Brick plants still stack by hand, and our customers there can no longer find the crews. We want a palletizing robot arm with its own brick gripper, which lifts whole layers off a conveyor and stacks them on pallets.

1. Volume is 300 a year, at a middle price.
2. It carries 250 kg, gripper included, at 3 m from its upright axis.
3. The gripper takes a flat layer of 4 × 7 bricks of 240 × 115 mm, 53 mm thick or more, up to 100 kg, and lifts it at 0.5 g. Many bricks are perforated, and all lie on a flat belt. Rows differ in length by up to 5 mm either way. Layers arrive up to 30 mm too wide and must be squared.
4. With the flange 2 m from the axis, it sets the first layer on a 150 mm pallet and the last at 1.8 m above the floor. The load stays level.
5. It swings through at least 320°, and the tool turns 300° each way. The large axes reach 120°/s, the tool 300°/s. Layers land within 1 mm.
6. Loss of power or air drops neither arm nor load. If the control fails at full speed, mechanical stops end every arm movement. They may be spent by it.
7. It works three shifts indoors, in abrasive brick dust, at up to 40 °C.
8. The plant gives 400 V three-phase and air at 6 bar. Drives stand in a separate cabinet. Other tools must fit too: six M12 on a 160 mm circle, with two 10 mm dowels on that circle.
9. The arm alone weighs at most 2,100 kg and travels on fork-lift tines of 150 × 60 mm. Whatever stands on the floor stays within 1.5 × 1.5 m.
10. We are a machine builder with welding and machining shops. There is no budget for permanent moulds or press tools, and a small crew with one hoist assembles each robot.

# The design

**What the bricks and the reach ask**

1. **Load cases.** The worst hold is 250 kg at 3 m. The worst grip is a row of the thinnest bricks: 10.5 kg spanning 960 mm as a flat arch. Pads press 14 mm above its underside, so the arch is 39 mm high and needs 103 N × 0.96 m / 8 / 0.039 m = 320 N. That becomes 480 N when lifted at 0.5 g, and 570 N in a 0.8 g stop.

**Keeping the load level with few motors**

2. **Four driven axes.** Waist, lower arm, forearm and tool are driven. Two levelling rods and a triangle at the elbow keep the wrist level, which saves a fifth motor at the wrist.

3. **Forearm drive at the shoulder.** A 500 mm crank and a drive rod turn the forearm. A motor and reducer at the elbow would weigh 108 kg and add 108 × 9.81 × 1.21 m = 1,280 N m to the shoulder at full lean.

4. **Lengths.** The shoulder stands 300 mm out, the arms are 1,250 and 1,300 mm, and the flange is 250 mm ahead of the wrist. At 75° lean, with the forearm 17° below level, this gives 300 + 1,207 + 1,243 + 250 = 3,000 mm.

5. **A 1 m pedestal.** On the floor, this arm would set a layer at 1.59 m at most with the flange 2 m out, short of 1.8 m. The pedestal's legs splay 12° to front and rear only.

**Holding the arm up**

6. **Springs for the shoulder.** It must hold about 7,600 N m at full reach. Two nested springs pull 12.9 kN on a 296 mm lever, which gives 3,800 N m. A counterweight on a 0.5 m tail would need 800 kg for that and break the mass limit.

7. **Weights for the crank.** Two 61.5 kg blocks, 730 mm behind the shoulder, give up to 880 N m. They leave 3,350 N m to hold, within the motor's rated 5,350 N m.

8. **Iron near the shoulder, aluminium beyond.** Base, turret, lower arm, crank and triangle are ductile iron. Forearm and wrist housing are A356. The forearm weighs an estimated 70 kg; in iron it would weigh some 115 kg more and add 115 × 9.81 × 1.21 = 1,370 N m to the shoulder.

| Axis | Needs | Motor and reducer give, rated / peak |
|---|---|---|
| Waist | about 3,500 kg m² to turn | 4,500 / 9,800 N m |
| Shoulder | 3,800 N m held | 5,350 / 14,700 N m |
| Crank | 3,350 N m held | 5,350 / 14,700 N m |
| Tool | about 60 kg m², at a 0.5 m radius of gyration | 480 / 1,200 N m |

9. **One motor type for three axes.** It gives 42 N m × 150 × 0.85 = 5,350 N m. Its brake holds 60 × 150 = 9,000 N m, enough for the shoulder even without its springs. The waist reducer is hollow, so cables rise through the middle. Its outer gear pair has 0.3 mm of tooth play, which is 0.3 / 132 / 37.5 × 3,000 = 0.2 mm at the load.

10. **Pivots.** The two shoulder reducers locate arm and crank. Between them runs a cylindrical roller bearing, free to float endways. Elbow and wrist turn on preloaded taper bearings behind lip seals. An M20 screw over a spacer keeps the elbow's fork from spreading.

**Stopping a runaway**

11. **A waist stop that moves.** A 320° swing leaves 40°, or 237 mm of arc at 340 mm radius. A fixed stop with a 150 mm buffer on each side does not fit. So the turret's dog drags a slider along a rod into one buffer or the other, 2° past a half turn. An estimated 7.6 kJ is absorbed in 95 mm at 80 kN.

12. **Crash buffers on the turret** meet lower arm and crank 2° past their limits and stop them within 10° more. They are renewed after a crash.

**Gripping bricks from the sides**

13. **Squeeze.** Forks cannot get under bricks on a flat belt, and suction leaks through perforations. Three cylinders at 5.5 bar give 1,710 + 2 × 2,490 N, about 6,150 N after friction. On rubber (0.5) that holds 6,150 N of weight, against 1,470 N for 100 kg at 0.5 g.

14. **One sprung shoe a row.** A rigid jaw would grip only the longest rows. Each shoe gives 880 N at 32 N/mm, so a row 5 mm short still gets 720 N, or 605 N if the six others are all 5 mm long. At 5 bar that would be 525 N, too little for a 0.8 g stop. A lone long row among six short ones bottoms its shoe, which leaves the others 770 N each.

15. **Two unbroken main beams.** Each takes 3,080 N × 293 mm = 900 N m. A 100 × 40 × 4 box with a modulus of about 24 cm³ sees 38 MPa in bending. The two larger cylinders pull 80 mm beside them.

16. **Fence and flap** square the layer. Their blades open to about 880 mm and close below 805 mm. A 63 mm cylinder presses the flap's blade with 750 N after friction. On rubber (0.5) 100 kg resists with 490 N, and a 50 mm cylinder would give only about 470 N.

**Cables and air**

17. A 1,250 mm coil in the base and waist tube takes the swing, at about 140° a metre. The trunk then runs inside both arms. A mast carries a loop to the tool, which parts at a coupling block so that it can be renewed alone. Check valves on the three clamp cylinders hold the grip when air fails.

**Making, at 300 a year**

- Large links: sand castings with cores and 1.5° draft, milled, with holes for their fixtures. The two aluminium ones are heat-treated to T6.
- Pedestal and clamp frame: sawn box section and cut plate, welded.
- Rods and balancer: S355 tube and turned ends, welded; the balancer's head is screwed in.
- Arm shafts and pins: 42CrMo4 bar, turned, ground at bearings and seals.
- Bought: motors, reducers, bearings, seals, buffers, cylinders, valves, sockets.

**Assembly and service**

1. Weld the pedestal; dowel and bolt the base; fit fork pockets and waist stop.
2. Fit waist reducer, gear, turret, cable tube and motor.
3. Hoist lower arm and crank together between the cheeks; push in both reducers; close with motor plates and motors.
4. Hang the forearm, then triangle, drive rod and counterweights.
5. Hang the wrist, then the levelling rods. Fit the balancer with the arm upright, where two jack screws hold its preload.
6. Bolt on the clamp, already piped and tested; a straight driver reaches its six screws from below.
7. Lay the harness and close the connector plate. Pins in reamed 8 mm holes set the encoders.

**Check against the brief**

- 300 a year: no permanent mould or press tool needed. Price: not costed; castings, bought parts and hours must be priced before release. Small crew and one hoist: the steps above lift one group at a time, to be proved on the first robot.
- 250 kg at 3 m: the drives hold it; castings and reducer bearings are to be tested under load. Clamp and layer come to 149.6 + 100 = 249.6 kg, and the clamp's mass is an estimate, so 0.4 kg is all the margin. The first clamp must be weighed with the rod locks below, and its frame lightened until it stays within 150 kg.
- Layer grip at 0.5 g and ±5 mm rows: met by calculation, 6,150 / 7 − 275 = 605 N at worst against 480 N. A 0.8 g stop, as in a power cut, asks 570 N: not shown, as 605 N clears it by 6% only and with the friction estimated, so the shoes' force on uneven rows must be measured. An 80 mm clamp cylinder would give 740 N, but its 1.3 kg more would take the clamp past 150 kg; if the force falls short, it must go in and the frame be lightened to suit. Squaring: the blades' travel suffices, 880 mm against 805 + 30 = 835 mm, and so does the flap's force by calculation, 750 N against 490 N; whether that shifts a full layer on the belt is to be tested.
- First layer on a 150 mm pallet: met, out to 2.28 m. Last layer: met, 2.26 m high with the forearm level, against 1.8 m. Level load: met, as both levelling rods are as long as their arms and turn on equal 450 mm legs.
- Swing 360°, against 320°: met. Tool 300° each way, within the stop it still needs: the drive allows it; whether the hose loop follows to both ends is to be tested.
- Speeds of 120°/s and 300°/s: met unloaded, at 3,000 / 150 × 6 = 120°/s and 4,000 / 75 × 6 = 320°/s. With 250 kg at full reach, missed as a lasting speed: rated torque falls to 3,000 N m at 120°/s, under the 3,800 and 3,350 N m held, so such moves draw on the motors' peak. The effective torque over a stacking cycle must be worked out, and the motor's maker must confirm 3,800 / 150 / 0.85 = 30 N m for short spells at 3,000 rpm; if either check fails, both axes need larger motors.
- Placing within 1 mm: to be tested.
- Power or air loss: missed in part. Brakes hold the arm, and check valves the grip; how long the trapped air lasts is to be tested. Spring-applied rod locks must hold the jaw after that; their force, place and mass have to be worked out.
- Runaway stops: missed in part. Waist, lower arm and crank have crash buffers. The lower arm's pair takes 4.6 kJ against 2.35 kJ and some 0.4 kJ from the sinking load. The waist's takes 8 kJ against an estimated 7.6 kJ, and the crank's take 2.2 kJ rising and 2.3 kJ falling against 2.15 kJ, so both motors must be off by then. That leaves under a tenth to spare on estimated masses, so both energies must be worked out again from weighed parts. The tool's turn has no stop. The angle between the arms has only polyurethane buffers for low speed; above that the controller alone guards it. A separate safety controller with its own sensors must cut all motors ahead of the buffers. The arms need crash buffers between them, sized for full speed, and the tool a dragged stop just past 300° each way. The energy that each must take, and the places of the safety controller's sensors, have to be worked out first.
- Dust, heat and three shifts: gears and arm bearings are sealed or shielded, but the plain bushes of clamp and balancer lie open to dust and still need wipers; life to be tested. For 40 °C and three shifts, motor heat, bearing life and the fatigue of the clamp's welded knees have to be worked out.
- Supply and tool pattern: met, with 400 V motors, 5.5 bar regulated from 6, and six M12 and two 10 mm dowels on a 160 mm circle.
- Mass: 1,820 kg, estimated, against 2,100 kg; met. Tines of 150 × 60 mm: met, with 170 mm of width and 74 mm of height over the screw heads. Floor: 1,244 × 1,296 mm, within 1.5 × 1.5 m; met.
- The clamp is about 1.9 m long. With the arm drawn right in it could meet turret or pedestal, and only the controller prevents that. The safety controller must guard it too.

The model that follows doesn't have the rod locks, the bushes' wipers, the crash buffers between the arms, the tool's stop or the safety controller's sensors yet. We can't release it before all of them are designed and the motors are settled.

design.py (build123d, millimetres) builds the pieces and their assembly, and ends with product, the parts list, where each made piece names the folder of its shop programs. Its other words: bodies: what moves as one, the first standing still; joins: how the copies of a body hold; joints: a tree, each at 0 in the pose drawn; stops: copies that meet at the end of a range; loops: pins that close a linkage; couples: gears, screws, belts and cables; followers: pushed along until they touch; springs: their two ends; order: each copy with the way it comes from, and how far; show: about six seconds of the product at work; stands: false if it is held, hung or bolted down; mounted: what a wall, door or bench holds; pushed: stays until it is moved on; yearly: how many are made in a year; spec: the ratings, loads, sizes and flows of such a product; drives: what moves each axis; tools: tool points with their payload; unit: two parts of one bought reducer or screw; harnesses: wires and cables with their ends, holds and runs, cut to length. Part 1 of 5:

FILE: design.py
"""Four-axis palletizing robot, 250 kg at 3 m, on a pedestal and with a brick clamp."""
import math
from collections import defaultdict, namedtuple
from functools import cache

from build123d import *


Holes = namedtuple("Holes", "face spots d depth kind head pitch", defaults=("through", None, None))  # head: counterbore (d, depth)
Seat = namedtuple("Seat", "face d depth")  # a bored seat with a lead-in
Rim = namedtuple("Rim", "face d sweep", defaults=(360,))  # the broken edge round a faced boss; sweep: degrees, evenly about the face's X
Tube = namedtuple("Tube", "w h wall r")
Taper = namedtuple("Taper", "bore od width cup seal")
Motor = namedtuple("Motor", "square length flange pilot pcd screw shaft reach key end_screw sockets stator magnets winding_head")

COARSE = {3: 0.5, 4: 0.7, 5: 0.8, 6: 1, 8: 1.25, 10: 1.5, 12: 1.75, 16: 2, 20: 2.5, 24: 3}
UP, DOWN = (Align.CENTER, Align.CENTER, Align.MIN), (Align.CENTER, Align.CENTER, Align.MAX)
CENTRE = [(0, 0)]


def polar(r, angle, about=(0, 0)):
    return about[0] + r * math.cos(math.radians(angle)), about[1] + r * math.sin(math.radians(angle))


def ring(pcd, count, start=0):
    return [polar(pcd / 2, start + 360 * k / count) for k in range(count)]


def corners(x, y):
    return [(x, y), (-x, y), (-x, -y), (x, -y)]


def top(z, x=0, y=0):
    return Plane((x, y, z), (1, 0, 0), (0, 0, 1))


def under(z, x=0, y=0):
    return Plane((x, y, z), (1, 0, 0), (0, 0, -1))


def side(y, x=0, z=0, way=None):
    """A face that looks along Y, away from the middle unless way says otherwise."""
    return Plane((x, y, z), (1, 0, 0), (0, way or math.copysign(1, y), 0))


def end(x, y=0, z=0):
    return Plane((x, y, z), (0, math.copysign(1, x), 0), (math.copysign(1, x), 0, 0))


def rim(d, angle, z, x=0):
    """A face on a diameter about an upright axis, looking outward."""
    return Plane((*polar(d / 2, angle, (x, 0)), z), (0, 0, 1), (*polar(1, angle), 0))


def both_sides(y, spots, d, depth):
    """Holes in line at (x, z), drilled from the left and from the right."""
    return [Holes(side(way * y), [(x, -way * z) for x, z in spots], d, depth) for way in (1, -1)]


# Skeleton: X forward, Y to the robot's left, Z up from the underside of the base
SHOULDER = (300, 800)
LOWER_ARM, FOREARM, CRANK = 1250, 1300, 500
WRIST_OUT, WRIST_DOWN = 250, 250
LEVEL_LEG, FRONT_LEG_ANGLE = 450, 50
REAR_LEG_ANGLE, BALANCER_ANGLE = 153, 80  # so rod and spring can clear the cheeks until the buffers have stopped the arm
BALANCER_UP, BALANCER_OUT = 300, 1080  # its pins: above the shoulder, and along the lower arm
FRONT_LEG, REAR_LEG = polar(LEVEL_LEG, FRONT_LEG_ANGLE), polar(LEVEL_LEG, REAR_LEG_ANGLE)
LEVEL_ANCHOR, BALANCER_ANCHOR = polar(LEVEL_LEG, REAR_LEG_ANGLE, SHOULDER), polar(BALANCER_UP, BALANCER_ANGLE, SHOULDER)

# Pose and ranges: swing from the base's front, lean from upright, drop below level, the tool's turn from the arm's plane
BASE_HEADING, SWING, LEAN, DROP, TURN = -90, -30, 66, 53, 120
SWING_RANGE, LEAN_RANGE, DROP_RANGE, TOOL_RANGE = (-180, 180), (-40, 75), (-15, 95), (-360, 360)
ELBOW_RANGE = (32, 148)  # between lower arm and forearm
OVERRUN = 2  # degrees from a software limit to its buffer

# Shop practice
DRAFT, LEAD_IN = 1.5, 1
EDGE, HEAVY_EDGE = 0.5, 1  # chamfers on cut edges that a hand meets, and on those of heavy plate
PLAY, TIGHT, BUSH_TIGHT, PIN_TIGHT = 0.04, 0.09, 0.07, 0.06  # off a shaft that slides in; on a shaft or cap, a bush and a pin that is pressed in
K6, G6 = 0.02, -0.02  # on a journal that is pressed into its bearing, and on one that slides in so that it can be set and drawn
N7, R7 = 0.03, 0.08  # off the bore that takes a cup: in iron and steel, and in aluminium, where it stays tight to 75 C
ZERO_D = 8  # reamed holes on both sides of each axis: a pin or a two-pin gauge lines them up to set the encoder
TOOLING = 8  # holes by which a casting is screwed to its fixture
SLOPE = math.tan(math.radians(DRAFT))

# Bearings (ISO 355, ISO 15), lip seals (DIN 3760) and lock nuts (DIN 981)
ROD_BEARING, WRIST_BEARING, ELBOW_BEARING = Taper(40, 80, 19.75, 16, 10), Taper(60, 95, 23, 17.5, 10), Taper(90, 140, 32, 24, 13)
SHANK_STEP, SEAL_SUNK = 10, 1.5  # each seal runs on a shank this much over its bearing's bore
FOOT_BEARING, FOOT_RACE, FOOT_SHANK = Taper(90, 140, 24, 24, 13), 103, 110  # NU 1018: it floats, so the two reducers alone locate arm and crank
CAGE_ROOM = (125, 6)  # free behind each 140 mm outer ring
ROD_NUT, TRIANGLE_NUT = (40, 58, 9, 1.5), (60, 80, 11, 2)  # thread, outside, width, pitch
SHIM, SHIM_SHEET = 2.5, 3.04  # each shim is ground from this sheet to its measured gap

# O-rings of the grease rooms: inside diameter and cord
PLATE_RING, CASE_RING, CARRIER_RING = (362, 3.5), (304, 2.5), (228, 3.5)
WAIST_RING, TOOL_RING, MOTOR_RING = (420, 2.5), (164, 2.5), (118, 2.5)
TUBE_RING, DRAIN_RING = (96, 2.5), (16, 2.5)
GROOVES = {2.5: (3.4, 1.9), 3.5: (4.8, 2.7)}  # width and depth for each cord: 23% squeeze
DRAIN_D, DRAIN_PLUG = 10, (12, 10)  # old grease leaves beyond the reducer, opposite the inlets

# Servo motors
MAIN_MOTOR = Motor(square=180, length=410, flange=20, pilot=114.3, pcd=200, screw=12, shaft=35, reach=79, key=10, end_screw=8, sockets=18,
                   stator=150, magnets=96, winding_head=16)
TOOL_MOTOR = Motor(square=130, length=250, flange=12, pilot=110, pcd=145, screw=8, shaft=22, reach=55, key=6, end_screw=6, sockets=45,
                   stator=104, magnets=65, winding_head=12.5)
SHAFT_SHOULDER, KEY_PROUD = 8, 3  # DIN 6885 key
MAIN_SOCKETS, TOOL_SOCKETS = (0, 0, -1), (0, 1, 0)  # the way the sockets look
MOTOR_CLIP = Holes(side(MAIN_MOTOR.square / 2 - 2, 21, 110), CENTRE, 6, 11, "tap")
SOCKET_AT, SOCKET_APART, SOCKET_NOSE = 0.84, 20, 30  # share of the motor's length, then mm

# Pedestal
STAND_HIGH = 1000
STAND_TOP, STAND_FOOT, STAND_CORNER = (1120, 800, 25.4), (340, 260, 19.05), 15
STAND_LEG, STAND_BEAM, STAND_BRACE = Tube(200, 150, 6, 12), Tube(100, 100, 5, 10), Tube(80, 80, 5, 10)
STAND_LEG_X, STAND_LEG_Y, STAND_SPLAY, STAND_BEAM_Y, STAND_BRACE_Z = 452, 315, 12, 325, 240
STAND_CLEAR = STAND_HIGH - STAND_TOP[2] - STAND_FOOT[2]
STAND_LEG_LONG = STAND_CLEAR / math.cos(math.radians(STAND_SPLAY))
STAND_SPAN = 2 * STAND_LEG_X - STAND_LEG.w
STAND_TIE = 2 * STAND_LEG_Y + STAND_BEAM.h * math.tan(math.radians(STAND_SPLAY)) - STAND_LEG.h / math.cos(math.radians(STAND_SPLAY))
ANCHOR_HOLES = Holes(top(STAND_FOOT[2]), corners(135, 90), 25, STAND_FOOT[2])  # M24 floor anchors
FOOT_VENT = Holes(top(STAND_FOOT[2]), CENTRE, 10, STAND_FOOT[2])
VENT = 5  # lets the air out of a welded tube

# Base
BASE_FOOT, BASE_CORNER, BASE_SOLE, BASE_FLOOR = (760, 980), 50, 5, 36
BASE_HIGH, BASE_D, BASE_WALL, BASE_RIM = 290, 544, 20, 60
BASE_BOLT_Z, BASE_BOSS_D = 42, 60
BASE_END_BOLTS, BASE_SIDE_BOLTS = (335, 200), (100, 440)
BASE_PADS = [(way * BASE_END_BOLTS[0], 0, 70, 480) for way in (1, -1)] + [(0, way * BASE_SIDE_BOLTS[1], 280, 70) for way in (1, -1)]
BASE_BOLTS = Holes(top(BASE_BOLT_Z), corners(*BASE_END_BOLTS) + corners(*BASE_SIDE_BOLTS), 25, BASE_BOLT_Z)
BASE_DOWELS = Holes(under(0), ring(2 * BASE_SIDE_BOLTS[1], 2, 90), 16, BASE_FLOOR, "ream through")
STAND_TAPS = Holes(top(STAND_TOP[2]), [(y, x) for x, y in BASE_BOLTS.spots], 24, STAND_TOP[2], "tap through")
STAND_DOWELS = Holes(top(STAND_TOP[2]), [(y, x) for x, y in BASE_DOWELS.spots], 16, STAND_TOP[2], "ream through")
POCKET, POCKET_LONG, POCKET_AT, POCKET_Z, POCKET_PAD, POCKET_PITCH = Tube(190, 110, 10, 20), 140, (280, 365), 75, (120, 70), 70
POCKET_SPOTS = ring(POCKET_PITCH, 2)
POCKET_TAPS = Holes(top(POCKET_Z), [(x + u, y) for x, y in corners(*POCKET_AT) for u, _ in POCKET_SPOTS], 16, 30, "tap")
POCKET_HOLES = Holes(top(POCKET.wall - POCKET.h / 2), POCKET_SPOTS, 17.5, POCKET.wall)
POCKET_ACCESS = Holes(top(POCKET.h / 2), POCKET_SPOTS, 25, POCKET.wall)
BOX_BACK, BOX_WIDE, BOX_TOP, BOX_MID, BOX_MOUTH = -480, 296, 232, 130, (240, 150)  # connector box
BOX_FACE = end(BOX_BACK, 0, BOX_MID)
BOX_SILL = 28  # behind it the box's floor is no thicker than the base's, so that both freeze together
PANEL, GASKET, GASKET_SQUEEZED = (280, 190, 4.76), 4, 3.3
PANEL_SPOTS = corners(130, 85) + ring(170, 2, 90)
BOX_TAPS = Holes(BOX_FACE, PANEL_SPOTS, 6, 14, "tap")
BASE_DRAIN = Holes(under(BASE_SOLE), CENTRE, 10, BASE_FLOOR - BASE_SOLE)
BASE_ZERO = Holes(side(-BASE_D / 2 - 1, 0, BASE_HIGH - 20), CENTRE, ZERO_D, 13, "ream to the bottom")
BASE_TOOLING = Holes(top(BASE_FLOOR), corners(190, 450) + corners(345, 285), TOOLING, BASE_FLOOR - BASE_SOLE)
BASE_RIMS = [Rim(top(BASE_HIGH), BASE_D), *[Rim(top(BASE_BOLT_Z, *spot), BASE_BOSS_D) for spot in BASE_BOLTS.spots]]
CLIP_BOSS_D, PAD_CORNER = 30, 12

# Waist stop: the turret's dog drags a slider along a rod, so that it meets a crash buffer just past a half turn either way. At full speed,
# reach and load the waist carries 7.6 kJ, which a buffer takes in 95 mm at 80 kN
DOG, DOG_HALF, DOG_RIB = (366, 358, 412), 30, 20  # tip, underside, top; behind each flank a rib ties the skirt to the hub
STOP_PAD, STOP_PAD_SIZE, STOP_ROD_D, STOP_BORE, STOP_ROD_UP = top(246, -340), (104, 258), 45, 45.4, 71
SLIDER, SLIDER_FLOAT, WAIST_BUFFER, STOP_LUG = (94, 70, 60), 0.3, (70, 150), (106, 100, 35)
SLIDER_FREE = round(DOG_HALF + SLIDER[2] / 2 + DOG[0] * math.sin(math.radians(OVERRUN)))
STOP_BLOCK = (2 * (SLIDER_FREE + WAIST_BUFFER[1]) + SLIDER[2], *STOP_LUG[1:])
STOP_BOLTS = Holes(top(STOP_BLOCK[2] / 2), ring(220, 2) + ring(120, 2), 17.5, STOP_BLOCK[2], head=(26, 17))
STOP_PAD_TAPS = Holes(STOP_PAD, [(y, x) for x, y in STOP_BOLTS.spots], 16, 30, "tap")
STOP_ROD_LONG = STOP_BLOCK[0] + 2 * STOP_LUG[2]
STOP_ROD_TAP = Holes(rim(STOP_ROD_D, 90, STOP_ROD_LONG - STOP_LUG[2] / 2), CENTRE, 12, 26, "tap")
STOP_LUG_SEAT = Seat(top(STOP_LUG[2] / 2, STOP_ROD_UP - STOP_LUG[0] / 2), STOP_BORE, STOP_LUG[2])
STOP_LUG_HOLE = Holes(side(STOP_LUG[1] / 2, STOP_LUG_SEAT.face.origin.X), CENTRE, 13.5, STOP_LUG[1] / 2)
BUFFER_TAPS = Holes(under(0), [polar(29, angle) for angle in (45, -45)], 6, 12, "tap")
BUFFER_HOLES = Holes(STOP_LUG_SEAT.face, BUFFER_TAPS.spots, 6.6, STOP_LUG[2])
SLIDER_SEAT = Seat(top(SLIDER[2] / 2, STOP_ROD_UP - STOP_BLOCK[2] - SLIDER_FLOAT - SLIDER[0] / 2), STOP_BORE, SLIDER[2])

# Connector plate and encoder board, seen from outside
POWER_AT, POWER_CUT, POWER_SCREWS = (60, -38), (112, 36), (65, 16)  # heavy-duty housing, size 24 B
POWER_POLES = [(x, y) for x in (-37, -22, -7) for y in (-12, -4, 4, 12)] + [(x + u, y) for x in (8, 23) for u in (-3.5, 3.5) for y in (-9, 0, 9)]  # five modules
DATA_AT, SIGNAL_AT, AIR_AT, EARTH_AT = (20, 38), (58, 38), (95, 38), (40, 4)
DATA_CUT, SIGNAL_CUT, AIR_CUT = 25, 16, 20
BOARD, BOARD_AT, BOARD_SPOTS, BOARD_HOLE, STANDOFF = (100, 110, 1.6), (-60, 0), corners(44, 49), 3.2, 15
CELL_AT, CELL_SCREWS = (0, 40), 17
STAY, STAY_AT = (250, 36, 12), (-2, 0)  # it carries the harness's clip, which so comes out with the plate
STAY_TAPS = Holes(end(STAY[0] / 2), ring(20, 2), 6, 18, "tap")
STAY_CLIP = Holes(side(-STAY[1] / 2, 14 - STAY[0] / 2), CENTRE, 6, 14, "tap")

# Waist drive
WAIST_FLANGE, WAIST_PILOT, WAIST_CARRIER, WAIST_SLEEVE, WAIST_BORE = (540, 35), 470, 430, 150, 112
WAIST_HALF, WAIST_SLEEVE_TOP, WAIST_RATIO = 65, 71, 37.5
WAIST_CASE_SPOTS = ring(505, 24, 7.5)
WAIST_SEAT = Seat(top(BASE_HIGH), WAIST_PILOT + 0.4, 30)  # a loose pilot: the flange's friction carries the torque
WAIST_CASE_TAPS = Holes(top(BASE_HIGH), WAIST_CASE_SPOTS, 16, 30, "tap")
MODULE, GEAR_TEETH, PINION_TEETH, BACKLASH, WAIST_MOTOR_ANGLE = 3, 88, 22, 0.15, 100
WAIST_MOTOR_AT = polar(MODULE * (GEAR_TEETH + PINION_TEETH) / 2, WAIST_MOTOR_ANGLE)
WAIST_OUT_SPOTS = [polar(175, a) for a in (*range(0, 75, 15), 135, 180, *range(225, 330, 15))]  # where motor and stops leave room
GEAR_HIGH, GEAR_FACE, GEAR_HUB, GEAR_RECESS = 54, 30, 166, 3
PINION_HIGH, PINION_FACE, PINION_HUB, PINION_WASHER = 72, 34, 55, (9, 48, 4)
GEAR_HOLES = Holes(top(GEAR_HIGH), ring(132, 6), 9, GEAR_HIGH, head=(15, 9))
SLEEVE_TAPS = Holes(top(WAIST_SLEEVE_TOP), GEAR_HOLES.spots, 8, 20, "tap")
WAIST_OUT_TAPS = Holes(top(WAIST_HALF), WAIST_OUT_SPOTS, 16, 35, "tap")
CABLE_TUBE, CABLE_TUBE_FLANGE, TUBE_PLAY = (100, 88, 180), (128, 8), 0.15
CABLE_TUBE_HOLES = Holes(top(CABLE_TUBE_FLANGE[1]), ring(115, 4, 45), 6.6, CABLE_TUBE_FLANGE[1])
TUBE_RING_Z, GROMMET = -15, (38, 100, 14)  # the grommet's hole, rim and depth
WAIST_DRAIN = Holes(rim(WAIST_FLANGE[0], 135, 14), CENTRE, DRAIN_PLUG[0], 14, "tap", pitch=1.5)

# Rod ends and their pins
ROD_Y, EYE_D, EYE_WIDE = 300, 130, 90
EYE_RIB, EYE_SOCKET, EYE_FLOOR = 5, 70, 52  # half the rib between the cups; the socket of the rod
PIN_FLANGE, PIN_GAP, PIN_SPIGOT = (108, 14), 2, (50, 18)
BOSS_Y, BOSS_D = ROD_Y - EYE_WIDE / 2 - PIN_GAP - PIN_FLANGE[1], 124
CONE_BACK = EYE_RIB + ROD_BEARING.width
PIN_HOLES = Holes(top(-EYE_WIDE / 2 - PIN_GAP), ring(84, 4, 45), 9, PIN_FLANGE[1], head=(15, 9))
FORK_GAP, FORK_SEAT, FORK_HALF, FORK_RECESS, FORK_FLANGE = 49, 73, 95, 94, (90, 12)  # drive rod forks
FORK_PIN_HOLES = Holes(under(-FORK_SEAT - FORK_FLANGE[1]), ring(70, 4, 45), 9, FORK_FLANGE[1])
SLEEVE_LONG = 50
LEVEL_TUBE, DRIVE_TUBE, NECK_LONG, NECK_SPIGOT = (55, 4), (70, 5), 190, 15
CAP_PLUG, CAP_HIGH, DEEP_CAP_HIGH = 7, 8, 80

# Shoulder drives
HUB_Y, HUB_D, OUTPUT_Y = 200, 330, 195
CARRIER, CASE_PILOT, CASE_FLANGE, CASE_SEAT, SHOULDER_RATIO = (250, 145), 300, (350, 30), 65, 150
CASE_SPOTS, OUTPUT_SPOTS = ring(326, 16, 11.25), ring(200, 12, 15)
CARRIER_HOLES = Holes(top(CARRIER[1]), OUTPUT_SPOTS, 17.5, CARRIER[1], head=(26, 20))
CHEEK_IN, CHEEK_OUT, CHEEK_D, CHEEK_BORE = 205, 345, 420, 356
COVER_D, COVER_RIM, COVER_HIGH, COVER_NOSE, COVER_SPIGOT = 412, 18, 45, 264, 6
COVER_HOLES = Holes(top(COVER_RIM), ring(390, 8, 22.5), 11, COVER_RIM)
COVER_PILOT = Seat(top(COVER_HIGH), MAIN_MOTOR.pilot, 30)
COVER_TAPS = Holes(top(COVER_HIGH), ring(MAIN_MOTOR.pcd, 4, 45), 12, 19, "tap")
COVER_PLUGS = Holes(top(COVER_HIGH), ring(220, 2, 90), 12, COVER_PILOT.depth, "tap through", pitch=1.5)
PLATE_GROOVE = GROOVES[PLATE_RING[1]]
SHOULDER_GEAR, TOOL_GEAR = (55, 88, 30, 130), (36, 64, 20, 125)  # input gears: sleeve and its end, stem and its end

# Turret
TURRET_D, TURRET_UNDER, TURRET_FLOOR, TURRET_PAD, TURRET_CHEST = 590, 350, 445, 460, 570
TURRET_ROWS = [(375, -200, 270, 270, 200), (460, -150, 335, 292, 175), (545, -50, 395, 312, 120),
               (630, 45, 450, 328, 70), (715, 88, 488, 334, 40), (800, 100, 500, 334, 30)]  # z, back, front, half width, corner
GEAR_ROOM, SKIRT_ROOM = (310, 420), (448, 546, 415)
LEDGE = (85, 68)  # the waist motor's place: front and inner edge
CHEEK_WALL, CABLE_PORT = 24, (170, 545, 50)
TURRET_TOOLING = Holes(under(TURRET_UNDER), [polar(250, a) for a in (-25, 0, 27, 135, 180, 225, -20, -16, -12, 130, 150, 210, 230)],
                       TOOLING, TURRET_FLOOR - TURRET_UNDER)
HORN_FLAT, HORN_HEAD = BALANCER_ANCHOR[1] + 66, (118, 60, 6)  # the turret stands on it while its underside is milled
CHEEK_TOOLING = both_sides(CHEEK_OUT, [(128, 505), (128, 585), (135, 640)], TOOLING, 75)
TURRET_SEAT = Seat(under(TURRET_UNDER), WAIST_CARRIER, BASE_HIGH + WAIST_HALF - TURRET_UNDER)  # H7, cut to a gauge: it sets the pinion's mesh
TURRET_BOLTS = Holes(top(TURRET_PAD), WAIST_OUT_SPOTS, 17.5, TURRET_PAD - BASE_HIGH - WAIST_HALF, head=(26, 24))
TUBE_BOSS = (136, 450)
TUBE_SEAT = Seat(top(TUBE_BOSS[1]), CABLE_TUBE[0], TUBE_BOSS[1] - GEAR_ROOM[1])
TUBE_TAPS = Holes(top(TUBE_BOSS[1]), CABLE_TUBE_HOLES.spots, 6, 14, "tap")
WAIST_MOTOR_FACE = top(TURRET_PAD, *WAIST_MOTOR_AT)
WAIST_MOTOR_SEAT = Seat(WAIST_MOTOR_FACE, MAIN_MOTOR.pilot, TURRET_PAD - GEAR_ROOM[1])
WAIST_MOTOR_TAPS = Holes(WAIST_MOTOR_FACE, COVER_TAPS.spots, 12, 19, "tap")
TURRET_PLUG = Holes(top(TURRET_FLOOR), [(20, -110), (110, 20)], 12, TURRET_FLOOR - GEAR_ROOM[1], "tap through", (22, 2), 1.5)  # grease in and out
POST_AT, POST_PAD = (-87, -30, 470), (56, 28)  # under the harness post
# At full speed and load the shoulder carries 2.35 kJ and the crank 2.15 kJ, rotors included. Crash buffers take that, and are renewed afterwards:
# a pair stops the shoulder within 6 degrees, one the falling forearm within 10, and a smaller pair the rising one within 3.
BUFFER, ARM_BUFFER, CRANK_BUFFER = (50, 30, 10, 20), (64, 60, 12, 15), (50, 45, 10, 15)  # across, high, stud
LUG, LUG_WIDE, LUG_YS, CRANK_LUG_Y = (48, 235, 207), 66, (-73, 145), -157  # thick, tip, where it strikes
HORN_WIDE, HORN_WEB, HORN_FOOT, DROP_HEEL = ARM_BUFFER[0] + 4, 52, (170, 280), 155
ARM_ZERO_R, CRANK_ZERO_R = 229, 260  # they line up with the lower arm upright, and with the crank along the turret's ear
TURRET_ZEROS = [Holes(side(-TURRET_D / 2, 0, TURRET_UNDER + 15), CENTRE, ZERO_D, 12, "ream to the bottom"),
                *[Holes(side(way * (BOSS_Y - 5), *polar(r, angle, SHOULDER)), CENTRE, ZERO_D, BOSS_Y - 5 - CHEEK_IN, "ream through")
                  for way, r, angle in ((1, ARM_ZERO_R, 90), (-1, CRANK_ZERO_R, REAR_LEG_ANGLE))]]
CRANK_STOP, CRANK_STOP_Y, CRANK_POST_X = (500, 70), 66, -180  # where the crank meets its buffers, and the roots of their posts

# Lower arm: x, right, left, half depth, corner
LOWER_ROWS = [(0, -104, 186, 146, 36), (210, -106, 160, 134, 38), (420, -114, 136, 118, 40), (630, -134, 138, 106, 40),
              (840, -160, 160, 97, 36), (1045, -169, 169, 93, 28), (1250, -169, 169, 95, 24)]
LOWER_WALL, LOWER_HUB_IN, LOWER_ROOM = 15, -110, (-52, 150, 820)  # the hub's room from, to; the beam's room ends
PRONG_IN, PRONG_OUT, PRONG_D, CROTCH = 119, 175, 200, 845
PIN_BOSS_ROOM = (70, 205)  # behind the balancer's pin
LOWER_WINDOWS, LOWER_WINDOW = (240, 460, 680), (110, 84)
CABLE_SLOT, CROTCH_PORT = (70, 72, 230), (110, 100)  # slot in the hub: wide, from and to in degrees
FOOT_SEAT = Seat(side(LOWER_HUB_IN), 70, 40)
LOWER_CLIPS = Holes(under(30), [(x, 22) for x in LOWER_WINDOWS[1:]], 6, 14, "tap")
LOWER_TOOLING = both_sides(PRONG_OUT, [(x, z) for x in (330, 780) for z in (-45, 45)], TOOLING, 85)
LOWER_ZERO = Holes(side(160, ARM_ZERO_R), CENTRE, ZERO_D, 20, "ream through")
FOLD_STOP, STRETCH_STOP = (480, -108, 48, 93), (72, -98)  # buffers under the forearm and under its tail: along, across, y, slant

# Crank and counterweights
CRANK_ROWS = [(0, -186, -130, 140, 20), (125, -186, -130, 122, 20), (250, -184, -128, 102, 20), (375, -170, -112, 82, 20),
              (440, -136, -74, 68, 20), (500, -86, -54, 62, 14)]
CRANK_IN, CRANK_TAIL, CRANK_BRIDGE, CRANK_HALF = -115, 800, 660, 70
CRANK_GROOVE, TAIL_WINDOW, WEIGHT_BOSS = (186, 280, -150), (76, 76, 20), 120
CRANK_TOOLING = Holes(side(-HUB_Y), [(x, z) for x in (-210, -290) for z in (-55, 55)], TOOLING, 80)
CRANK_ZERO = Holes(side(-185, -CRANK_ZERO_R), CENTRE, ZERO_D, 16, "ream to the bottom")
WEIGHT, WEIGHT_AT, WEIGHT_CORNER = (270, 300, 101.6), (730, 0), 60
WEIGHT_SPOTS = [(x, -WEIGHT_AT[1]) for x in (-32, 32)]
WEIGHT_HOLES = Holes(top(WEIGHT[2]), WEIGHT_SPOTS, 22, WEIGHT[2])

# Forearm: x, half width, half depth, corner
FORE_ROWS = [(-500, 90, 76, 22), (-245, 101, 110, 28), (10, 109, 128, 30), (265, 106, 120, 30), (525, 99, 105, 28),
             (785, 92, 91, 26), (1040, 86, 78, 24), (1300, 84, 70, 22)]
FORE_WALL, FORE_ROOM_END = 18, 1222
ELBOW_HUB, NOSE, TAIL_D = (115, 210, 45), (90, 150), 160  # half width, diameter, inner end of the bosses
FORE_CORES = (ELBOW_BEARING.od - 14, WRIST_BEARING.od - 12)  # behind the bearing cups
FORE_WINDOWS, FORE_WINDOW = (230, 600, 970), (105, 76)
SIDE_WINDOW_AT, SIDE_WINDOW = (165, -45), (105, 70)
FORE_SLOT, ROD_POCKET = (-170, 250, 70), (-240, 69)  # cable slot underneath; the drive rod's pocket
FORE_CLIP = Holes(top(-45), [(FORE_WINDOWS[1], 22)], 6, 14, "tap")
FORE_PAD = side(92, 1110, 0)
FORE_TOOLING = both_sides(ELBOW_HUB[0], [(x, 0) for x in (-180, 290, 760, 1180)], TOOLING, 55)

# Elbow and wrist pivots
CONE_SUNK = 15  # from a hub's face to the back of its bearing cone
ELBOW_FLANGE, WRIST_FLANGE = (170, 14), (124, 12)
ELBOW_SPOTS, WRIST_SPOTS = ring(140, 6), ring(98, 6)
ELBOW_SHAFT_HOLES = Holes(top(ELBOW_FLANGE[1]), ELBOW_SPOTS, 13.5, ELBOW_FLANGE[1])
WRIST_SHAFT_HOLES = Holes(top(WRIST_FLANGE[1]), WRIST_SPOTS, 9, WRIST_FLANGE[1])
ELBOW_JACKS = Holes(top(ELBOW_FLANGE[1]), ring(140, 2, 30), 10, ELBOW_FLANGE[1], "tap through")  # screws in these draw the shaft
WRIST_JACKS = Holes(top(WRIST_FLANGE[1]), ring(98, 2, 30), 8, WRIST_FLANGE[1], "tap through")
# A screw ties the elbow's two shafts over a spacer, so that the fork can't spread; the spacer is ground to give 0.05 of preload
TIE_SCREW, TIE_THREAD, SPACER_D, SPACER_SUNK, SHIELD_WEB = (20, 200), 30, 36, 6, 2

# Elbow triangle; Y is counted from the arm's middle plane
TRIANGLE_MID, TRIANGLE_BAR, TRIANGLE_BOSS_IN = 219, (76, 14), (165, 198)
TRIANGLE_HUB, TRIANGLE_RIB, TRIANGLE_WEB = (203, 297, 150), 8, 12
TRIANGLE_TOOLING = Holes(side(-TRIANGLE_MID - TRIANGLE_BAR[1]), [polar(r, a) for r in (160, 310) for a in (FRONT_LEG_ANGLE, REAR_LEG_ANGLE)],
                         TOOLING, 2 * TRIANGLE_BAR[1])

# Wrist
BOWL_D, BOWL_FOOT_D, BOWL_TOP, BOWL_WAIST, BOWL_UNDER, BOWL_PAD = 310, 262, -40, -120, -215, (186, -36)
BOWL_ROOM = (268, -150, -60)
EAR_IN, EAR_OUT, EAR_D, EAR_WEB = 95, 170, 140, 140
EAR_TOOLING = both_sides(EAR_WEB, [(65, -62), (83, -15)], TOOLING, EAR_WEB - EAR_IN)
LEVER_IN = 185
FRONT_STRUT = [(250, -105, -150, 44, 30), (265, -165, -70, 46, 32), (275, -198, 10, 44, 29), (282, -210, 160, 36, 25), (289, -211, 320, 36, 23)]
REAR_STRUT = [(75, -118, -20, 34, 20), (140, -152, 110, 38, 22), (205, -184, 220, 38, 22), (272, -210, 325, 36, 21)]  # x, y, z, half axes
TOOL_CARRIER, TOOL_PILOT, TOOL_CASE_FLANGE, TOOL_CASE_SEAT, TOOL_RATIO = (130, 80), 160, (200, 18), 40, 75
TOOL_FLANGE, TOOL_RECESS = (200, 28), 4  # bolt circle of ISO 9409-1-160, with M12 screws and two dowels in place of the pilot
TOOL_CASE_Z = TOOL_FLANGE[1] + TOOL_CASE_SEAT - WRIST_DOWN
BOWL_RECESS = Seat(under(BOWL_UNDER, WRIST_OUT), 204, TOOL_CASE_Z - BOWL_UNDER)
BOWL_SEAT = Seat(under(TOOL_CASE_Z, WRIST_OUT), TOOL_PILOT, BOWL_ROOM[1] - TOOL_CASE_Z)
BOWL_TAPS = Holes(BOWL_SEAT.face, ring(182, 12, 15), 8, 20, "tap")
TOOL_MOTOR_FACE = top(BOWL_PAD[1], WRIST_OUT)
TOOL_MOTOR_SEAT = Seat(TOOL_MOTOR_FACE, TOOL_MOTOR.pilot, BOWL_PAD[1] - BOWL_ROOM[2])
TOOL_MOTOR_TAPS = Holes(TOOL_MOTOR_FACE, ring(TOOL_MOTOR.pcd, 4, 45), 8, 15, "tap")
BOWL_PLUG = Holes(TOOL_MOTOR_FACE, ring(160, 2), 12, TOOL_MOTOR_SEAT.depth, "tap through", pitch=1.5)  # grease in and out
BOWL_SIDE_PAD = side(160, WRIST_OUT, -110)
TOOL_OUT_TAPS = Holes(under(0), ring(96, 8, 22.5), 10, 22, "tap")
TOOL_FLANGE_HOLES = Holes(under(0), TOOL_OUT_TAPS.spots, 11, TOOL_FLANGE[1], head=(18, 11))
TOOL_TAPS = Holes(under(0), ring(160, 6), 12, TOOL_FLANGE[1] + TOOL_RECESS, "tap through")
TOOL_DOWEL = Holes(under(0), ring(160, 2, 90), 10, 14, "ream")
TOOL_DRAIN = Holes(rim(TOOL_FLANGE[0], 135, 15), CENTRE, DRAIN_PLUG[0], 14, "tap", pitch=1.5)
TOOL_DRAIN_WAYS = [Holes(TOOL_DRAIN.face, CENTRE, DRAIN_D, TOOL_FLANGE[0] / 2 + 12, "blind"), Holes(top(TOOL_FLANGE[1]), CENTRE, DRAIN_D - 2, 13, "blind")]
TOOL_ZERO = Holes(rim(TOOL_FLANGE[0], 210, 15), CENTRE, ZERO_D, 12, "ream to the bottom")
# The bowl's zero hole starts on a spot face on its right side, and lines up with the flange's when the tool is turned by 60 degrees
BOWL_SPOT = Holes(side(-BOWL_FOOT_D / 2 - 9, WRIST_OUT, BOWL_UNDER + 15), CENTRE, 14, 8, "blind")
BOWL_ZERO = Holes(BOWL_SPOT.face.offset(-BOWL_SPOT.depth), CENTRE, ZERO_D, 12, "ream to the bottom")

# Cable brackets and hose mast
BRACKET_T, BRACKET_R, BRACKET_WIDE, BRACKET_FOOT, BRACKET_PAD_D = 6.35, 8, 60, 50, 66
BRACKET_ARM, POST_ARM, BRACKET_SCREW, BRACKET_TIP = 160, 70, 36, 14  # arms; screws from the arm's outer face; clip from the tip
BRACKET_SPOTS = ring(32, 2)
MAST_T, MAST_OUT, MAST_FOOT, MAST_FOOT_AT = 12.7, 66, (120, 60, 12), 26  # blade and middle of the foot stand this far before the rod's pin
MAST_POLE, MAST_BAR = (52, 84), (-350, 110, 195, 225)  # across from the boss's inner face, and up from the pin
MAST_CLIP, COUPLING_AT = (-325, 210), (75, 210)
COUPLING, COUPLING_PORTS = (62, 40, 30), 9  # the lines to the clamp part here, so that their loop can be renewed alone
COUPLING_HOLES = Holes(top(COUPLING[2]), ring(48, 2), 6.6, COUPLING[2])
MAST_TAPS = Holes(side(-LEVER_IN, *FRONT_LEG, way=1), ring(36, 2), 8, 16, "tap")
TRUNK_D, BRANCH_D, MOTOR_PAIR_D, CONDUIT_D, HOSE_D, LEAD_D, CLIP_BAND, CLIP_REACH = 35, 22, 18, 28, 10, 5, 3, 11
CLIP_SPACER = (6.6, 20, 30)  # it brings the post's clip onto the waist's axis

# Balancer, along its own axis from the turret's pin
SPRING_TUBE, SPRING_FLOOR, SPRING_MOUTH, SPRING_HEAD = (220, 4.5), (92, 105), 700, (25, 8)
FLOOR_POCKET = (32, 93)  # for the head of the piston's screw
HEAD_POCKET = (EYE_SOCKET + 6, -8)  # for the rod's neck
FLOOR_JACKS = Holes(under(SPRING_FLOOR[0]), ring(170, 2), 12, 18, "tap through", pitch=1.5)  # screws in these take the preload while it is hung
SEAT_STEP, SEAT_SPIGOT = 6, 10  # on piston and head: the step centres the outer spring, the spigot the inner
PISTON_AT, PISTON_RIM, PULL_ROD_D, PULL_NECK = 112, 12, 35, (33, 20)
PISTON_T = PISTON_RIM + SEAT_STEP + SEAT_SPIGOT
Coil = namedtuple("Coil", "od wire turns free hand")
# 24 N/mm together, 7.8 kN near upright and 12.9 kN at full lean, which is 3800 N m on the shoulder. They are 5 and 5.2 diameters long, too short
# to buckle between square seats, and their shear stress swings by 295 MPa, to 820 and 600, in shot-peened chrome-silicon wire.
OUTER_SPRING, INNER_SPRING = Coil(204, 18, 11, 930, "right"), Coil(160, 14, 14, 765, "left")
BALANCER_SHORT = BALANCER_OUT - BALANCER_UP
BALANCER_PIN = polar(BALANCER_OUT, 90 - LEAN, SHOULDER)
BALANCER_DRAWN = math.dist(BALANCER_PIN, BALANCER_ANCHOR) - BALANCER_SHORT
OUTER_FITTED = SPRING_MOUTH - SPRING_HEAD[0] - PISTON_AT - PISTON_RIM - BALANCER_DRAWN
INNER_FITTED = OUTER_FITTED - 2 * SEAT_STEP
PULL_ROD_LONG = BALANCER_SHORT - EYE_FLOOR - PULL_NECK[0] + PULL_NECK[1] - PISTON_AT - PISTON_T
PULL_ROD_TAP = Holes(under(0), CENTRE, 16, 36, "tap")
PULL_BUSH = (PULL_ROD_D, 41, 25)
HEAD_SCREWS, HEAD_SCREW_AT = 6, 14

# Brick clamp: X to the right, Y away from the viewer, Z up from the tool flange.
# Its load is a layer of 4 x 7 bricks of 240 x 115, laid flat, or a pack of that size, up to 100 kg. Three cylinders squeeze it with 6150 N.
# Each row spans its 960 mm as a flat arch and has a sprung shoe of its own, with 880 N. The pads press 14 above the layer's underside, and all
# steel stays 8 above it. A row of the thinnest bricks (53 mm, 10.5 kg) needs 320 N at rest, 480 N lifted at 0.5 g, and 570 N in a stop at 0.8 g.
ROWS, ROW_PITCH = 7, 115
ROW_XS = [ROW_PITCH * (k - (ROWS - 1) / 2) for k in range(ROWS)]
HEAD, HEAD_T, HEAD_CORNER = 620, 15.88, 6
FRAME_TUBE, POST_TUBE = Tube(50, 50, 4, 6), Tube(36, 36, 3, 5)
CROSS_TUBE, LIGHT_TUBE = FRAME_TUBE._replace(wall=3), FRAME_TUBE._replace(wall=2)
FRAME_Z, BEAM_X, POST_Y = -200, 285, 270
FRAME_TOP, FRAME_UNDER = FRAME_Z + FRAME_TUBE.h / 2, FRAME_Z - FRAME_TUBE.h / 2
CROSS_Y, CROSS_ENDS, NOSE_Y = 385, (-760, 560), -730
# The two main beams run unbroken from knee to booster and carry the grip's 900 N m each at 43 MPa; a plate closes each mitred knee.
# Cross bars and wings butt on their sides, and are tied by straps through slots in the beams' neutral plane
BEAM_TUBE, KNEE_Y, BEAM_END, KNEE_PLATE = Tube(40, 100, 4, 6), -735, 425, (150, 40, 8)
BEAM_Z, BEAM_IN, BEAM_OUT = FRAME_TOP - BEAM_TUBE.h / 2, BEAM_X - BEAM_TUBE.w / 2, BEAM_X + BEAM_TUBE.w / 2
STRAP, STRAP_SLOT = (110, 40, 6), 8  # the slot leaves 1 mm a side for the scatter of the welded frame
JAW_Z, JAW_GAP, JAW_BAR, PAD = -518, 980, (820, 50, 12.7), (105, 12, 8)  # the jaws pass under the bars of fence and flap
JAW_REACH, JAW_TAB, JAW_TIP = 60, (46, 163), 25  # the fixed jaw's face stands off its legs, whose ends its two tabs close
JAW_LOW, JAW_Y = JAW_Z - PAD[1] / 2, KNEE_Y + BEAM_TUBE.h / 2 + JAW_REACH
# Each shoe slides on two shoulder screws. Its spring gives 510 to 1090 N, so a row may be 6 mm longer or 11 mm shorter than the mean.
# A row that is longer still bottoms its shoe; rows 10 mm shorter then get 770 N
SHOE, SHOE_TUBE, SHOE_SPRING = (ROW_PITCH - 2, 40, 16), Tube(60, 40, 3, 5), Coil(27, 4.5, 11.5, 102, "right")
SHOE_SCREW, SHOE_BUSH = (10, 80, 8, 13, 16, 7), (12, 18, 1, 6)  # the bush: seat, flange, its thickness, length under it
SHOE_TAPS = Holes(top(SHOE[2] / 2), ring(96, 2), SHOE_SCREW[2], SHOE[2], "tap through")
SHOE_POCKET = Holes(top(SHOE[2] / 2), CENTRE, SHOE_SPRING.od + 1, 10, "blind")
SHOE_TRAVEL = SHOE_SCREW[1] - SHOE_TUBE.w - 2 * SHOE_BUSH[2]
SHOE_FITTED = SHOE_POCKET.depth + SHOE_SCREW[1] - SHOE_BUSH[2] - SHOE_TUBE.wall
SHOE_Y, SHOE_Z = JAW_Y + 2 * PAD[2] + JAW_GAP, JAW_LOW + SHOE_TUBE.h / 2
JAW_BACK = SHOE_Y + SHOE[2] + SHOE_SCREW[1] - SHOE_BUSH[2]
POST_LONG = -HEAD_T - FRAME_Z - 1.5 * FRAME_TUBE.h
PULL_X, GUIDE_APART, GUIDE_D, GUIDE_BUSH = 35, 380, 25, (32, 40, 4)
GUIDE_WALL, GUIDE_PLAY, GUIDE_LAND = 5.5, 0.4, 15  # the rods are hollow and only pull; three bushes in a row outlast the welding jig's 0.2
SPARE_XS, SPARE_D = (-675, -575, -475, -210, 145, 447, 522), 20  # open holes in cross bars and wings
GUIDE_XS = [PULL_X + way * GUIDE_APART / 2 for way in (-1, 1)]
RAM_Z, RAM_PLATE = -115, (140, 80, 12)  # the plate laps down the nose bar's back
RAM_FACE_Y = NOSE_Y + FRAME_TUBE.w / 2 + RAM_PLATE[2]
RAM_OUT = 235  # the jaws open to 1215 and close to 915, so bricks down to 232 get the whole force
YOKE_Y, YOKE_T, YOKE_R, SLIDE_Y, SLIDE_TUBE = -1215, 19.05, 22, 630, Tube(120, 40, 3, 6)
# The moving jaw's legs reach forward along the main beams, and their rollers take its moment of 1600 N m, with 2.5 kN each
SLIDE_LEG_X, SLIDE_LEG_T = BEAM_OUT + 3, 9.53
ROLLER, ROLLER_STUD, ROLLER_NUT, ROLLER_PLAY = (47, 24, 1), (20, 1.5, 28), (30, 10, 14), 0.1  # across, wide, collar
ROLLER_SPOTS = [(way * -160, BEAM_Z + way * ((BEAM_TUBE.h + ROLLER[0]) / 2 + ROLLER_PLAY)) for way in (1, -1)]
BOOST_X, BOOST_Z, BOOST_PLATE, BOOST_PLUG, COUPLER_D, COUPLER_STUD = 205, -280, (100, 15.88), (28, 48), 42, 30
SWITCH, SWITCH_AT = (8, 4.9, 26), 66  # in a booster's slot, from its back: it tells that the jaws have closed on nothing
# The sensor looks back at the first course: the thinnest bricks lie 320 from its lens, what they lie on 380
SENSOR_X, SENSOR, SENSOR_OUT, SENSOR_TILT, SENSOR_NOSE = -75, (18, 70), 52, 25, 15
FENCE_X, FLAP_X, FLAP_Z, FLAP_RAM_X, FLAP_RAM_Y, FLAP_OUT = 490, -550, -115, -305, -328, 25
# Steel blades reach down the bricks' sides. The flap's hangs under its pivot, so it rises only 4 mm as it pushes the layer to the fence
SIDE_TUBE, SIDE_Z, SIDE_FRONT, BLADE = Tube(60, 20, 2, 4), -469, -560, (840, 60, 3)
FLAP_PIVOT, FLAP_BAR_X, FLAP_BRACKET_LONG = (-450, -245), -463, 42
FLAP_FLOAT, FLAP_PLAY = 0.5, 0.25  # at each bush: along the pin, and round it
LEVER_WIDE, LEVER_T, FLAP_TOP, FLAP_PIN_D, FLAP_BUSH, FLAP_LINK, FLAP_LUG = 50, 9.53, -92, 20, (25, 32, 9.5), 24, (125, 30, 12)
FLAP_WASHER, FLAP_THREAD = (17, 30, 3), (16, 2, 25)
Ram = namedtuple("Ram", "bore stroke square body cap screws collar screw rod shoulder thread elbows", defaults=(8, 20, 37, (16, 1.5, 32), False))  # ISO 15552
CLAMP_RAM, FLAP_RAM = Ram(63, 300, 75, 421, 40.5, 56.5, 45), Ram(63, 50, 75, 171, 40.5, 56.5, 45)
BOOST_RAM = Ram(80, CLAMP_RAM.stroke, 93, 428, 44, 72, 45, 10, 25, 46, (20, 1.5, 40), True)  # one beside each main beam, clear of the head's screws
RAM_EYE, RAM_PORT, RAM_ELBOW = (32, 16, 39.6), 22, 17  # rear eye MP4: reach, pin, width
RAM_STEP, RAM_SLOT = 1.5, 5  # from the caps down to the barrel; its slots for switches
HEAD_BOLTS = Holes(under(-HEAD_T), TOOL_TAPS.spots, 13.5, HEAD_T)
# One dowel places the head; the other only clocks it, in a slot that points at the first
HEAD_DOWEL = Holes(top(0), TOOL_DOWEL.spots[:1], TOOL_DOWEL.d, HEAD_T, "ream through")
HEAD_SLOT, HEAD_SLOT_FREE = Holes(top(0), TOOL_DOWEL.spots[1:], TOOL_DOWEL.d + PLAY, HEAD_T), 4
RAIL_SCREW, RAIL_PLUG_D = 180, 16
HEAD_HOLES = Holes(top(0), corners(RAIL_SCREW, BEAM_X) + corners(BEAM_X, RAIL_SCREW), 9, HEAD_T, head=(15, 9))
RAIL_HOLES = Holes(top(FRAME_TUBE.h / 2), ring(2 * RAIL_SCREW, 2), RAIL_PLUG_D, FRAME_TUBE.h)
RAIL_PLUG_TAP = Holes(top(FRAME_TUBE.h), CENTRE, 8, 20, "tap")
VALVES, VALVES_AT = (160, 110, 140), (170, -160)
JUNCTION, JUNCTION_Y, JUNCTION_LIP = (80, 300, 118), -160, (30, 4, 20)
JUNCTION_LID, JUNCTION_VENT = 14, (-122, 22)  # depth of the lid, and the breather plug in it
VALVE_HOLES = Holes(top(0, *VALVES_AT), ring(120, 2), 9, HEAD_T, head=(15, 9))
JUNCTION_TAPS = Holes(top(0, HEAD / 2 - 15, JUNCTION_Y), ring(200, 2, 90), 6, HEAD_T, "tap through")
HEAD_CLIPS = Holes(top(0), [(0, -185), (-195, 40), (150, 215)], 6, HEAD_T, "tap through")


# Features that many pieces share

def pitch_of(holes):
    return holes.pitch or COARSE[holes.d]


def pilot_of(holes):
    """Diameter and full depth of the drill that goes before a tap or reamer."""
    blind = not holes.kind.endswith("through")
    if holes.kind.startswith("tap"):
        return round(holes.d - pitch_of(holes), 1), holes.depth + 3 * pitch_of(holes) * blind
    if holes.kind.startswith("ream"):
        return holes.d - (0.5 if holes.d > 13 else 0.2), holes.depth + 2 * (holes.kind == "ream")
    return holes.d, holes.depth


def mouths(holes, lift=0):
    """Where a screw's head bears at each hole, lifted by what it clamps."""
    return [holes.face.location * Pos(x, y, lift - (holes.head[1] if holes.head else 0)) for x, y in holes.spots]


def machine(*features):
    """Cuts seats, rims and patterns of holes into the piece that is being built."""
    cutters = []
    for cut in features:
        if isinstance(cut, Rim):
            corner = Face(Wire.make_polygon([(cut.d / 2 + EDGE * r, 0, EDGE * z) for r, z in ((-2, 1), (1, 1), (1, -2))]))
            cutters.append(Solid.revolve(corner, cut.sweep, Axis.Z).move(cut.face.location * Rot(0, 0, 50 if cut.sweep == 360 else -cut.sweep / 2)))
            continue
        if isinstance(cut, Seat):
            wall, spots = [(cut.d / 2 + LEAD_IN, 0), (cut.d / 2, -LEAD_IN), (cut.d / 2, -cut.depth)], CENTRE
        else:
            steps = list(dict.fromkeys([*([cut.head] if cut.head else []), (cut.d, cut.depth), pilot_of(cut)]))
            starts = [0, *(depth for _, depth in steps)]
            wall, spots = [(d / 2, -z) for (d, depth), start in zip(steps, starts) if depth > start for z in (start, depth)], cut.spots
        section = Face(Wire.make_polygon([(r, 0, z) for r, z in [(0, 0), *wall, (0, wall[-1][1])]]))
        cutters += [Solid.revolve(section, 360, Axis.Z).move(cut.face.location * Pos(x, y) * Rot(0, 0, 50)) for x, y in spots]
    if cutters:
        add(cutters, mode=Mode.SUBTRACT)


def chamfered(profile):
    """A lathe profile of (diameter, z) or (diameter, z, chamfer) as plain (radius, z) corners."""
    points, out = [Vector(p[0] / 2, p[1]) for p in profile], []
    for k, (here, corner) in enumerate(zip(points, profile)):
        near = (points[k - 1], points[(k + 1) % len(points)])
        out += [here + (other - here).normalized() * corner[2] for other in near] if len(corner) > 2 else [here]
    return [(p.X, p.Y) for p in out]


def outline(points, plane=Plane.XY):
    """A sketch through corners (u, v) or (u, v, radius)."""
    turn = sum(a[0] * b[1] - a[1] * b[0] for a, b in zip(points, [*points[1:], points[0]]))
    with BuildSketch() as sketch:
        Polygon(*[p[:2] for p in points[::1 if turn > 0 else -1]], align=None)
        for p in points:
            if len(p) > 2:
                fillet(sketch.vertices().sort_by_distance((p[0], p[1], 0))[0], p[2])
    return plane * sketch.sketch


def half_section(profile):
    return outline(chamfered(profile), Plane.XZ)


def sleeve(inside, outside, long, edge=0.5):
    return [(inside, 0, edge), (outside, 0, edge), (outside, long, edge), (inside, long, edge)]


def cast_section(plane, low, high, half, corner, wall=0):
    """A rounded section with draft both ways from the parting; with wall, the room inside it."""
    low, high, half, corner = low + wall, high - wall, half - wall, max(corner - wall, 10)
    lean = SLOPE * half
    return outline([(low, 0), (low + lean, -half, corner), (high - lean, -half, corner), (high, 0),
                    (high - lean, half, corner), (low + lean, half, corner)], plane)


def barrel(d, y0, y1, x=0, z=0, mode=Mode.ADD):
    with Locations(side(min(y0, y1), x, z, way=1)):
        Cylinder(d / 2, abs(y1 - y0), align=UP, rotation=(0, 0, 100), mode=mode)


def boss(face, d, deep, mode=Mode.ADD):
    """A round boss with draft, d across at its face."""
    with Locations(face):
        Cone(d / 2 + SLOPE * deep, d / 2, deep, align=DOWN, mode=mode)


def pad(face, long, wide, corner, deep, mode=Mode.ADD):
    """An oblong boss with draft."""
    with BuildSketch(face) as crown:
        RectangleRounded(long, wide, corner)
    with BuildSketch(face.offset(-deep)) as root:
        RectangleRounded(long + 2 * SLOPE * deep, wide + 2 * SLOPE * deep, corner + SLOPE * deep)
    loft([root.sketch, crown.sketch], ruled=True, mode=mode)


def groove(face, o_ring):
    """Cuts an O-ring's groove into a face of the piece that is being built."""
    wide, deep = GROOVES[o_ring[1]]
    with BuildSketch(face) as track:
        Circle(o_ring[0] / 2 + wide)
        Circle(o_ring[0] / 2, mode=Mode.SUBTRACT)
    extrude(track.sketch, -deep, mode=Mode.SUBTRACT)


def elevation(y):
    """A plane at y for a sketch in (x, z); it extrudes to the robot's right."""
    return Plane.XZ.offset(-y)

def pin_seat(face):
    return Seat(face, PIN_SPIGOT[0], PIN_SPIGOT[1] + 2), Holes(face, PIN_HOLES.spots, 8, 18, "tap")


def output_seat(way):
    face = side(way * HUB_Y)
    return Seat(face, CARRIER[0], HUB_Y - OUTPUT_Y), Holes(side(way * OUTPUT_Y), OUTPUT_SPOTS, 16, 29, "tap")


def bearing_seat(face, bearing, tight=N7):
    return Seat(face, bearing.od - tight, CONE_SUNK + bearing.width)


def fork_seats(x):
    recesses = [Seat(side(way * FORK_HALF, x), FORK_RECESS, FORK_HALF - FORK_SEAT) for way in (1, -1)]
    face = side(FORK_SEAT, x)
    return *recesses, Seat(face, ROD_BEARING.bore + SHANK_STEP, 2 * FORK_SEAT), Holes(face, FORK_PIN_HOLES.spots, 8, 15, "tap")


def bracket_taps(face):
    return Holes(face, BRACKET_SPOTS, 8, 16, "tap")


def rod_tap(face, ram):
    d, pitch, long = ram.thread
    return Holes(face, CENTRE, d, long + 3, "tap", pitch=pitch)


def box_section(tube, plane):
    with BuildSketch(plane) as section:
        RectangleRounded(tube.w, tube.h, tube.r)
        RectangleRounded(tube.w - 2 * tube.wall, tube.h - 2 * tube.wall, tube.r - tube.wall, mode=Mode.SUBTRACT)
    return section.sketch


def vent(tube, x=0):
    return Holes(under(-tube.h / 2, x), CENTRE, VENT, tube.wall)


def box_tube(tube, long, holes, mitres, bevels):
    """A box section along X about its middle; its ends lean by the mitre across Y and by the bevel across Z."""
    with BuildPart() as piece:
        extrude(box_section(tube, Plane.YZ), long / 2 + tube.w + tube.h, both=True)
        for way, mitre, bevel in zip((-1, 1), mitres, bevels):
            normal = Vector(1, -math.tan(math.radians(mitre)), -math.tan(math.radians(bevel))) * way
            split(bisect_by=Plane((way * long / 2, 0, 0), z_dir=normal), keep=Keep.BOTTOM)
        machine(*holes)
    return piece.part


def round_tube(size, long, *holes):
    with BuildPart() as piece:
        Cylinder(size[0] / 2, long, align=UP)
        Cylinder(size[0] / 2 - size[1], long, align=UP, mode=Mode.SUBTRACT)
        machine(*holes)
    return piece.part


def turned(profile, *holes, sealed=None):
    with BuildPart() as piece:
        revolve(half_section(profile), Axis.Z)
        machine(*holes)
        if sealed:
            groove(*sealed)
    return piece.part


def plate(points, thick, *holes, edge=0):
    with BuildPart() as piece:
        extrude(outline(points), thick)
        if edge:
            chamfer(piece.edges().filter_by(Plane.XY), edge)
        machine(*holes)
    return piece.part


def oblong(size, corner):
    return [(x, y, corner) for x, y in corners(size[0] / 2, size[1] / 2)]


# Castings: each has its outer body, the rooms that cores leave in it, and its machining

@cache
def base_body():
    with BuildPart() as base:
        pad(top(BASE_FLOOR), *BASE_FOOT, BASE_CORNER, BASE_FLOOR - BASE_SOLE)
        boss(top(BASE_HIGH), BASE_D, BASE_HIGH - BASE_FLOOR)
        fillet(base.edges().filter_by(GeomType.CIRCLE).sort_by(SortBy.RADIUS)[-1], 15)
        with BuildSketch(Plane.YZ.offset(BOX_BACK)):
            with Locations((0, BASE_SOLE)):
                box = Trapezoid(BOX_WIDE, BOX_TOP - BASE_SOLE, 90 - DRAFT, align=(Align.CENTER, Align.MIN))
            fillet(box.vertices().group_by(Axis.Y)[-1], 8)
        extrude(amount=-BOX_BACK - BASE_D / 4)
        for x, y in BASE_BOLTS.spots:
            boss(top(BASE_BOLT_Z, x, y), BASE_BOSS_D, BASE_BOLT_Z - BASE_FLOOR)
        for x, y in corners(*POCKET_AT):
            pad(top(POCKET_Z, x, y), *POCKET_PAD, PAD_CORNER, POCKET_Z - BASE_FLOOR)
        pad(STOP_PAD, *STOP_PAD_SIZE, PAD_CORNER / 2, STOP_PAD.origin.Z - BOX_TOP)
        for x, y, long, wide in BASE_PADS:
            pad(under(0, x, y), long, wide, PAD_CORNER, BASE_SOLE)
    return base.part


@cache
def base_room():
    inside, neck = BASE_D - 2 * BASE_WALL, BASE_HIGH - WAIST_SEAT.depth
    with BuildPart() as room:
        revolve(outline([(0, BASE_FLOOR), (inside / 2 + 6, BASE_FLOOR, 15), (inside / 2, neck - BASE_RIM, 20),
                         (WAIST_PILOT / 2 + 3, BASE_HIGH - BASE_RIM, 20), (WAIST_PILOT / 2 + 3, neck), (0, neck)], Plane.XZ), Axis.Z)
        extrude(outline(oblong(BOX_MOUTH, 12), BOX_FACE), -BOX_SILL)
        hollow = [(y, z if z > 0 else BASE_FLOOR - BOX_MID, r) for y, z, r in oblong(BOX_MOUTH, 12)]
        extrude(outline(hollow, BOX_FACE.offset(-BOX_SILL)), BOX_BACK + BOX_SILL + BASE_D / 3)
    return room.part


@cache
def make_base():
    with BuildPart() as base:
        add(base_body())
        add(base_room(), mode=Mode.SUBTRACT)
        machine(WAIST_SEAT, BASE_BOLTS, BASE_DOWELS, WAIST_CASE_TAPS, POCKET_TAPS, BOX_TAPS, STOP_PAD_TAPS, BASE_DRAIN, BASE_ZERO, BASE_TOOLING, *BASE_RIMS)
    return base.part


def stop_face(angle, along, across, y, turn, buffer=BUFFER, pivot=SHOULDER):
    """The seat of a buffer that a link at this angle above level meets at (along, across), on a face turned so from the link."""
    x, z = polar(across, angle + 90, polar(along, angle, pivot))
    u, w = polar(1, angle + turn)
    return Plane((x, y, z), (0, 1, 0), (u, 0, w)).offset(-buffer[1])


def buffer_taps(faces, buffer=BUFFER):
    return [Holes(face, CENTRE, buffer[2], buffer[3] + 3, "tap") for face in faces]


def buffer_post(face, x, z, spread):
    """A post that rises from (x, z) to a small buffer's seat."""
    with BuildSketch(face) as crown:
        Circle(BUFFER[0] / 2)
    with BuildSketch(Plane((x, face.origin.Y, z), (0, 1, 0), (0, 0, face.z_dir.Z))) as root:
        Circle(BUFFER[0] / 2 + spread)
    loft([root.sketch, crown.sketch], ruled=True)


ARM_STOPS = [stop_face(90 - lean - way * OVERRUN, -LUG[0] / 2, -way * LUG[2], y, 0, ARM_BUFFER) for y in LUG_YS for lean, way in zip(LEAN_RANGE, (-1, 1))]
DROP_STOP = stop_face(-DROP_RANGE[1] - OVERRUN, LUG[2], 0, CRANK_LUG_Y, 90, ARM_BUFFER)
CRANK_STOPS = [stop_face(180 - DROP_RANGE[0] + OVERRUN, *CRANK_STOP, way * CRANK_STOP_Y, -90, CRANK_BUFFER) for way in (1, -1)]
STOP_TAPS = buffer_taps([*ARM_STOPS, DROP_STOP], ARM_BUFFER) + buffer_taps(CRANK_STOPS, CRANK_BUFFER)
TURRET_PINS = [side(BOSS_Y, *BALANCER_ANCHOR), side(-BOSS_Y, *LEVEL_ANCHOR)]
HORN_FACE = side(BOSS_Y - 3, BALANCER_ANCHOR[0], HORN_FLAT - HORN_HEAD[1] / 2 + 3)
TURRET_RIMS = [Rim(side(way * CHEEK_OUT, *SHOULDER), CHEEK_D) for way in (1, -1)] + [Rim(face, BOSS_D) for face in TURRET_PINS]
POST_FACE = Plane(POST_AT, (0, -1, 0), (0, 0, 1))


def cheek_seats(way):
    face, floor = side(way * CHEEK_OUT, *SHOULDER), side(way * (OUTPUT_Y + CASE_SEAT), *SHOULDER)
    return (Seat(face, CHEEK_BORE, CHEEK_OUT - OUTPUT_Y - CASE_SEAT), Seat(floor, CASE_PILOT, 20),
            Holes(face, COVER_HOLES.spots, 10, 22, "tap"), Holes(floor, CASE_SPOTS, 12, 24, "tap"))
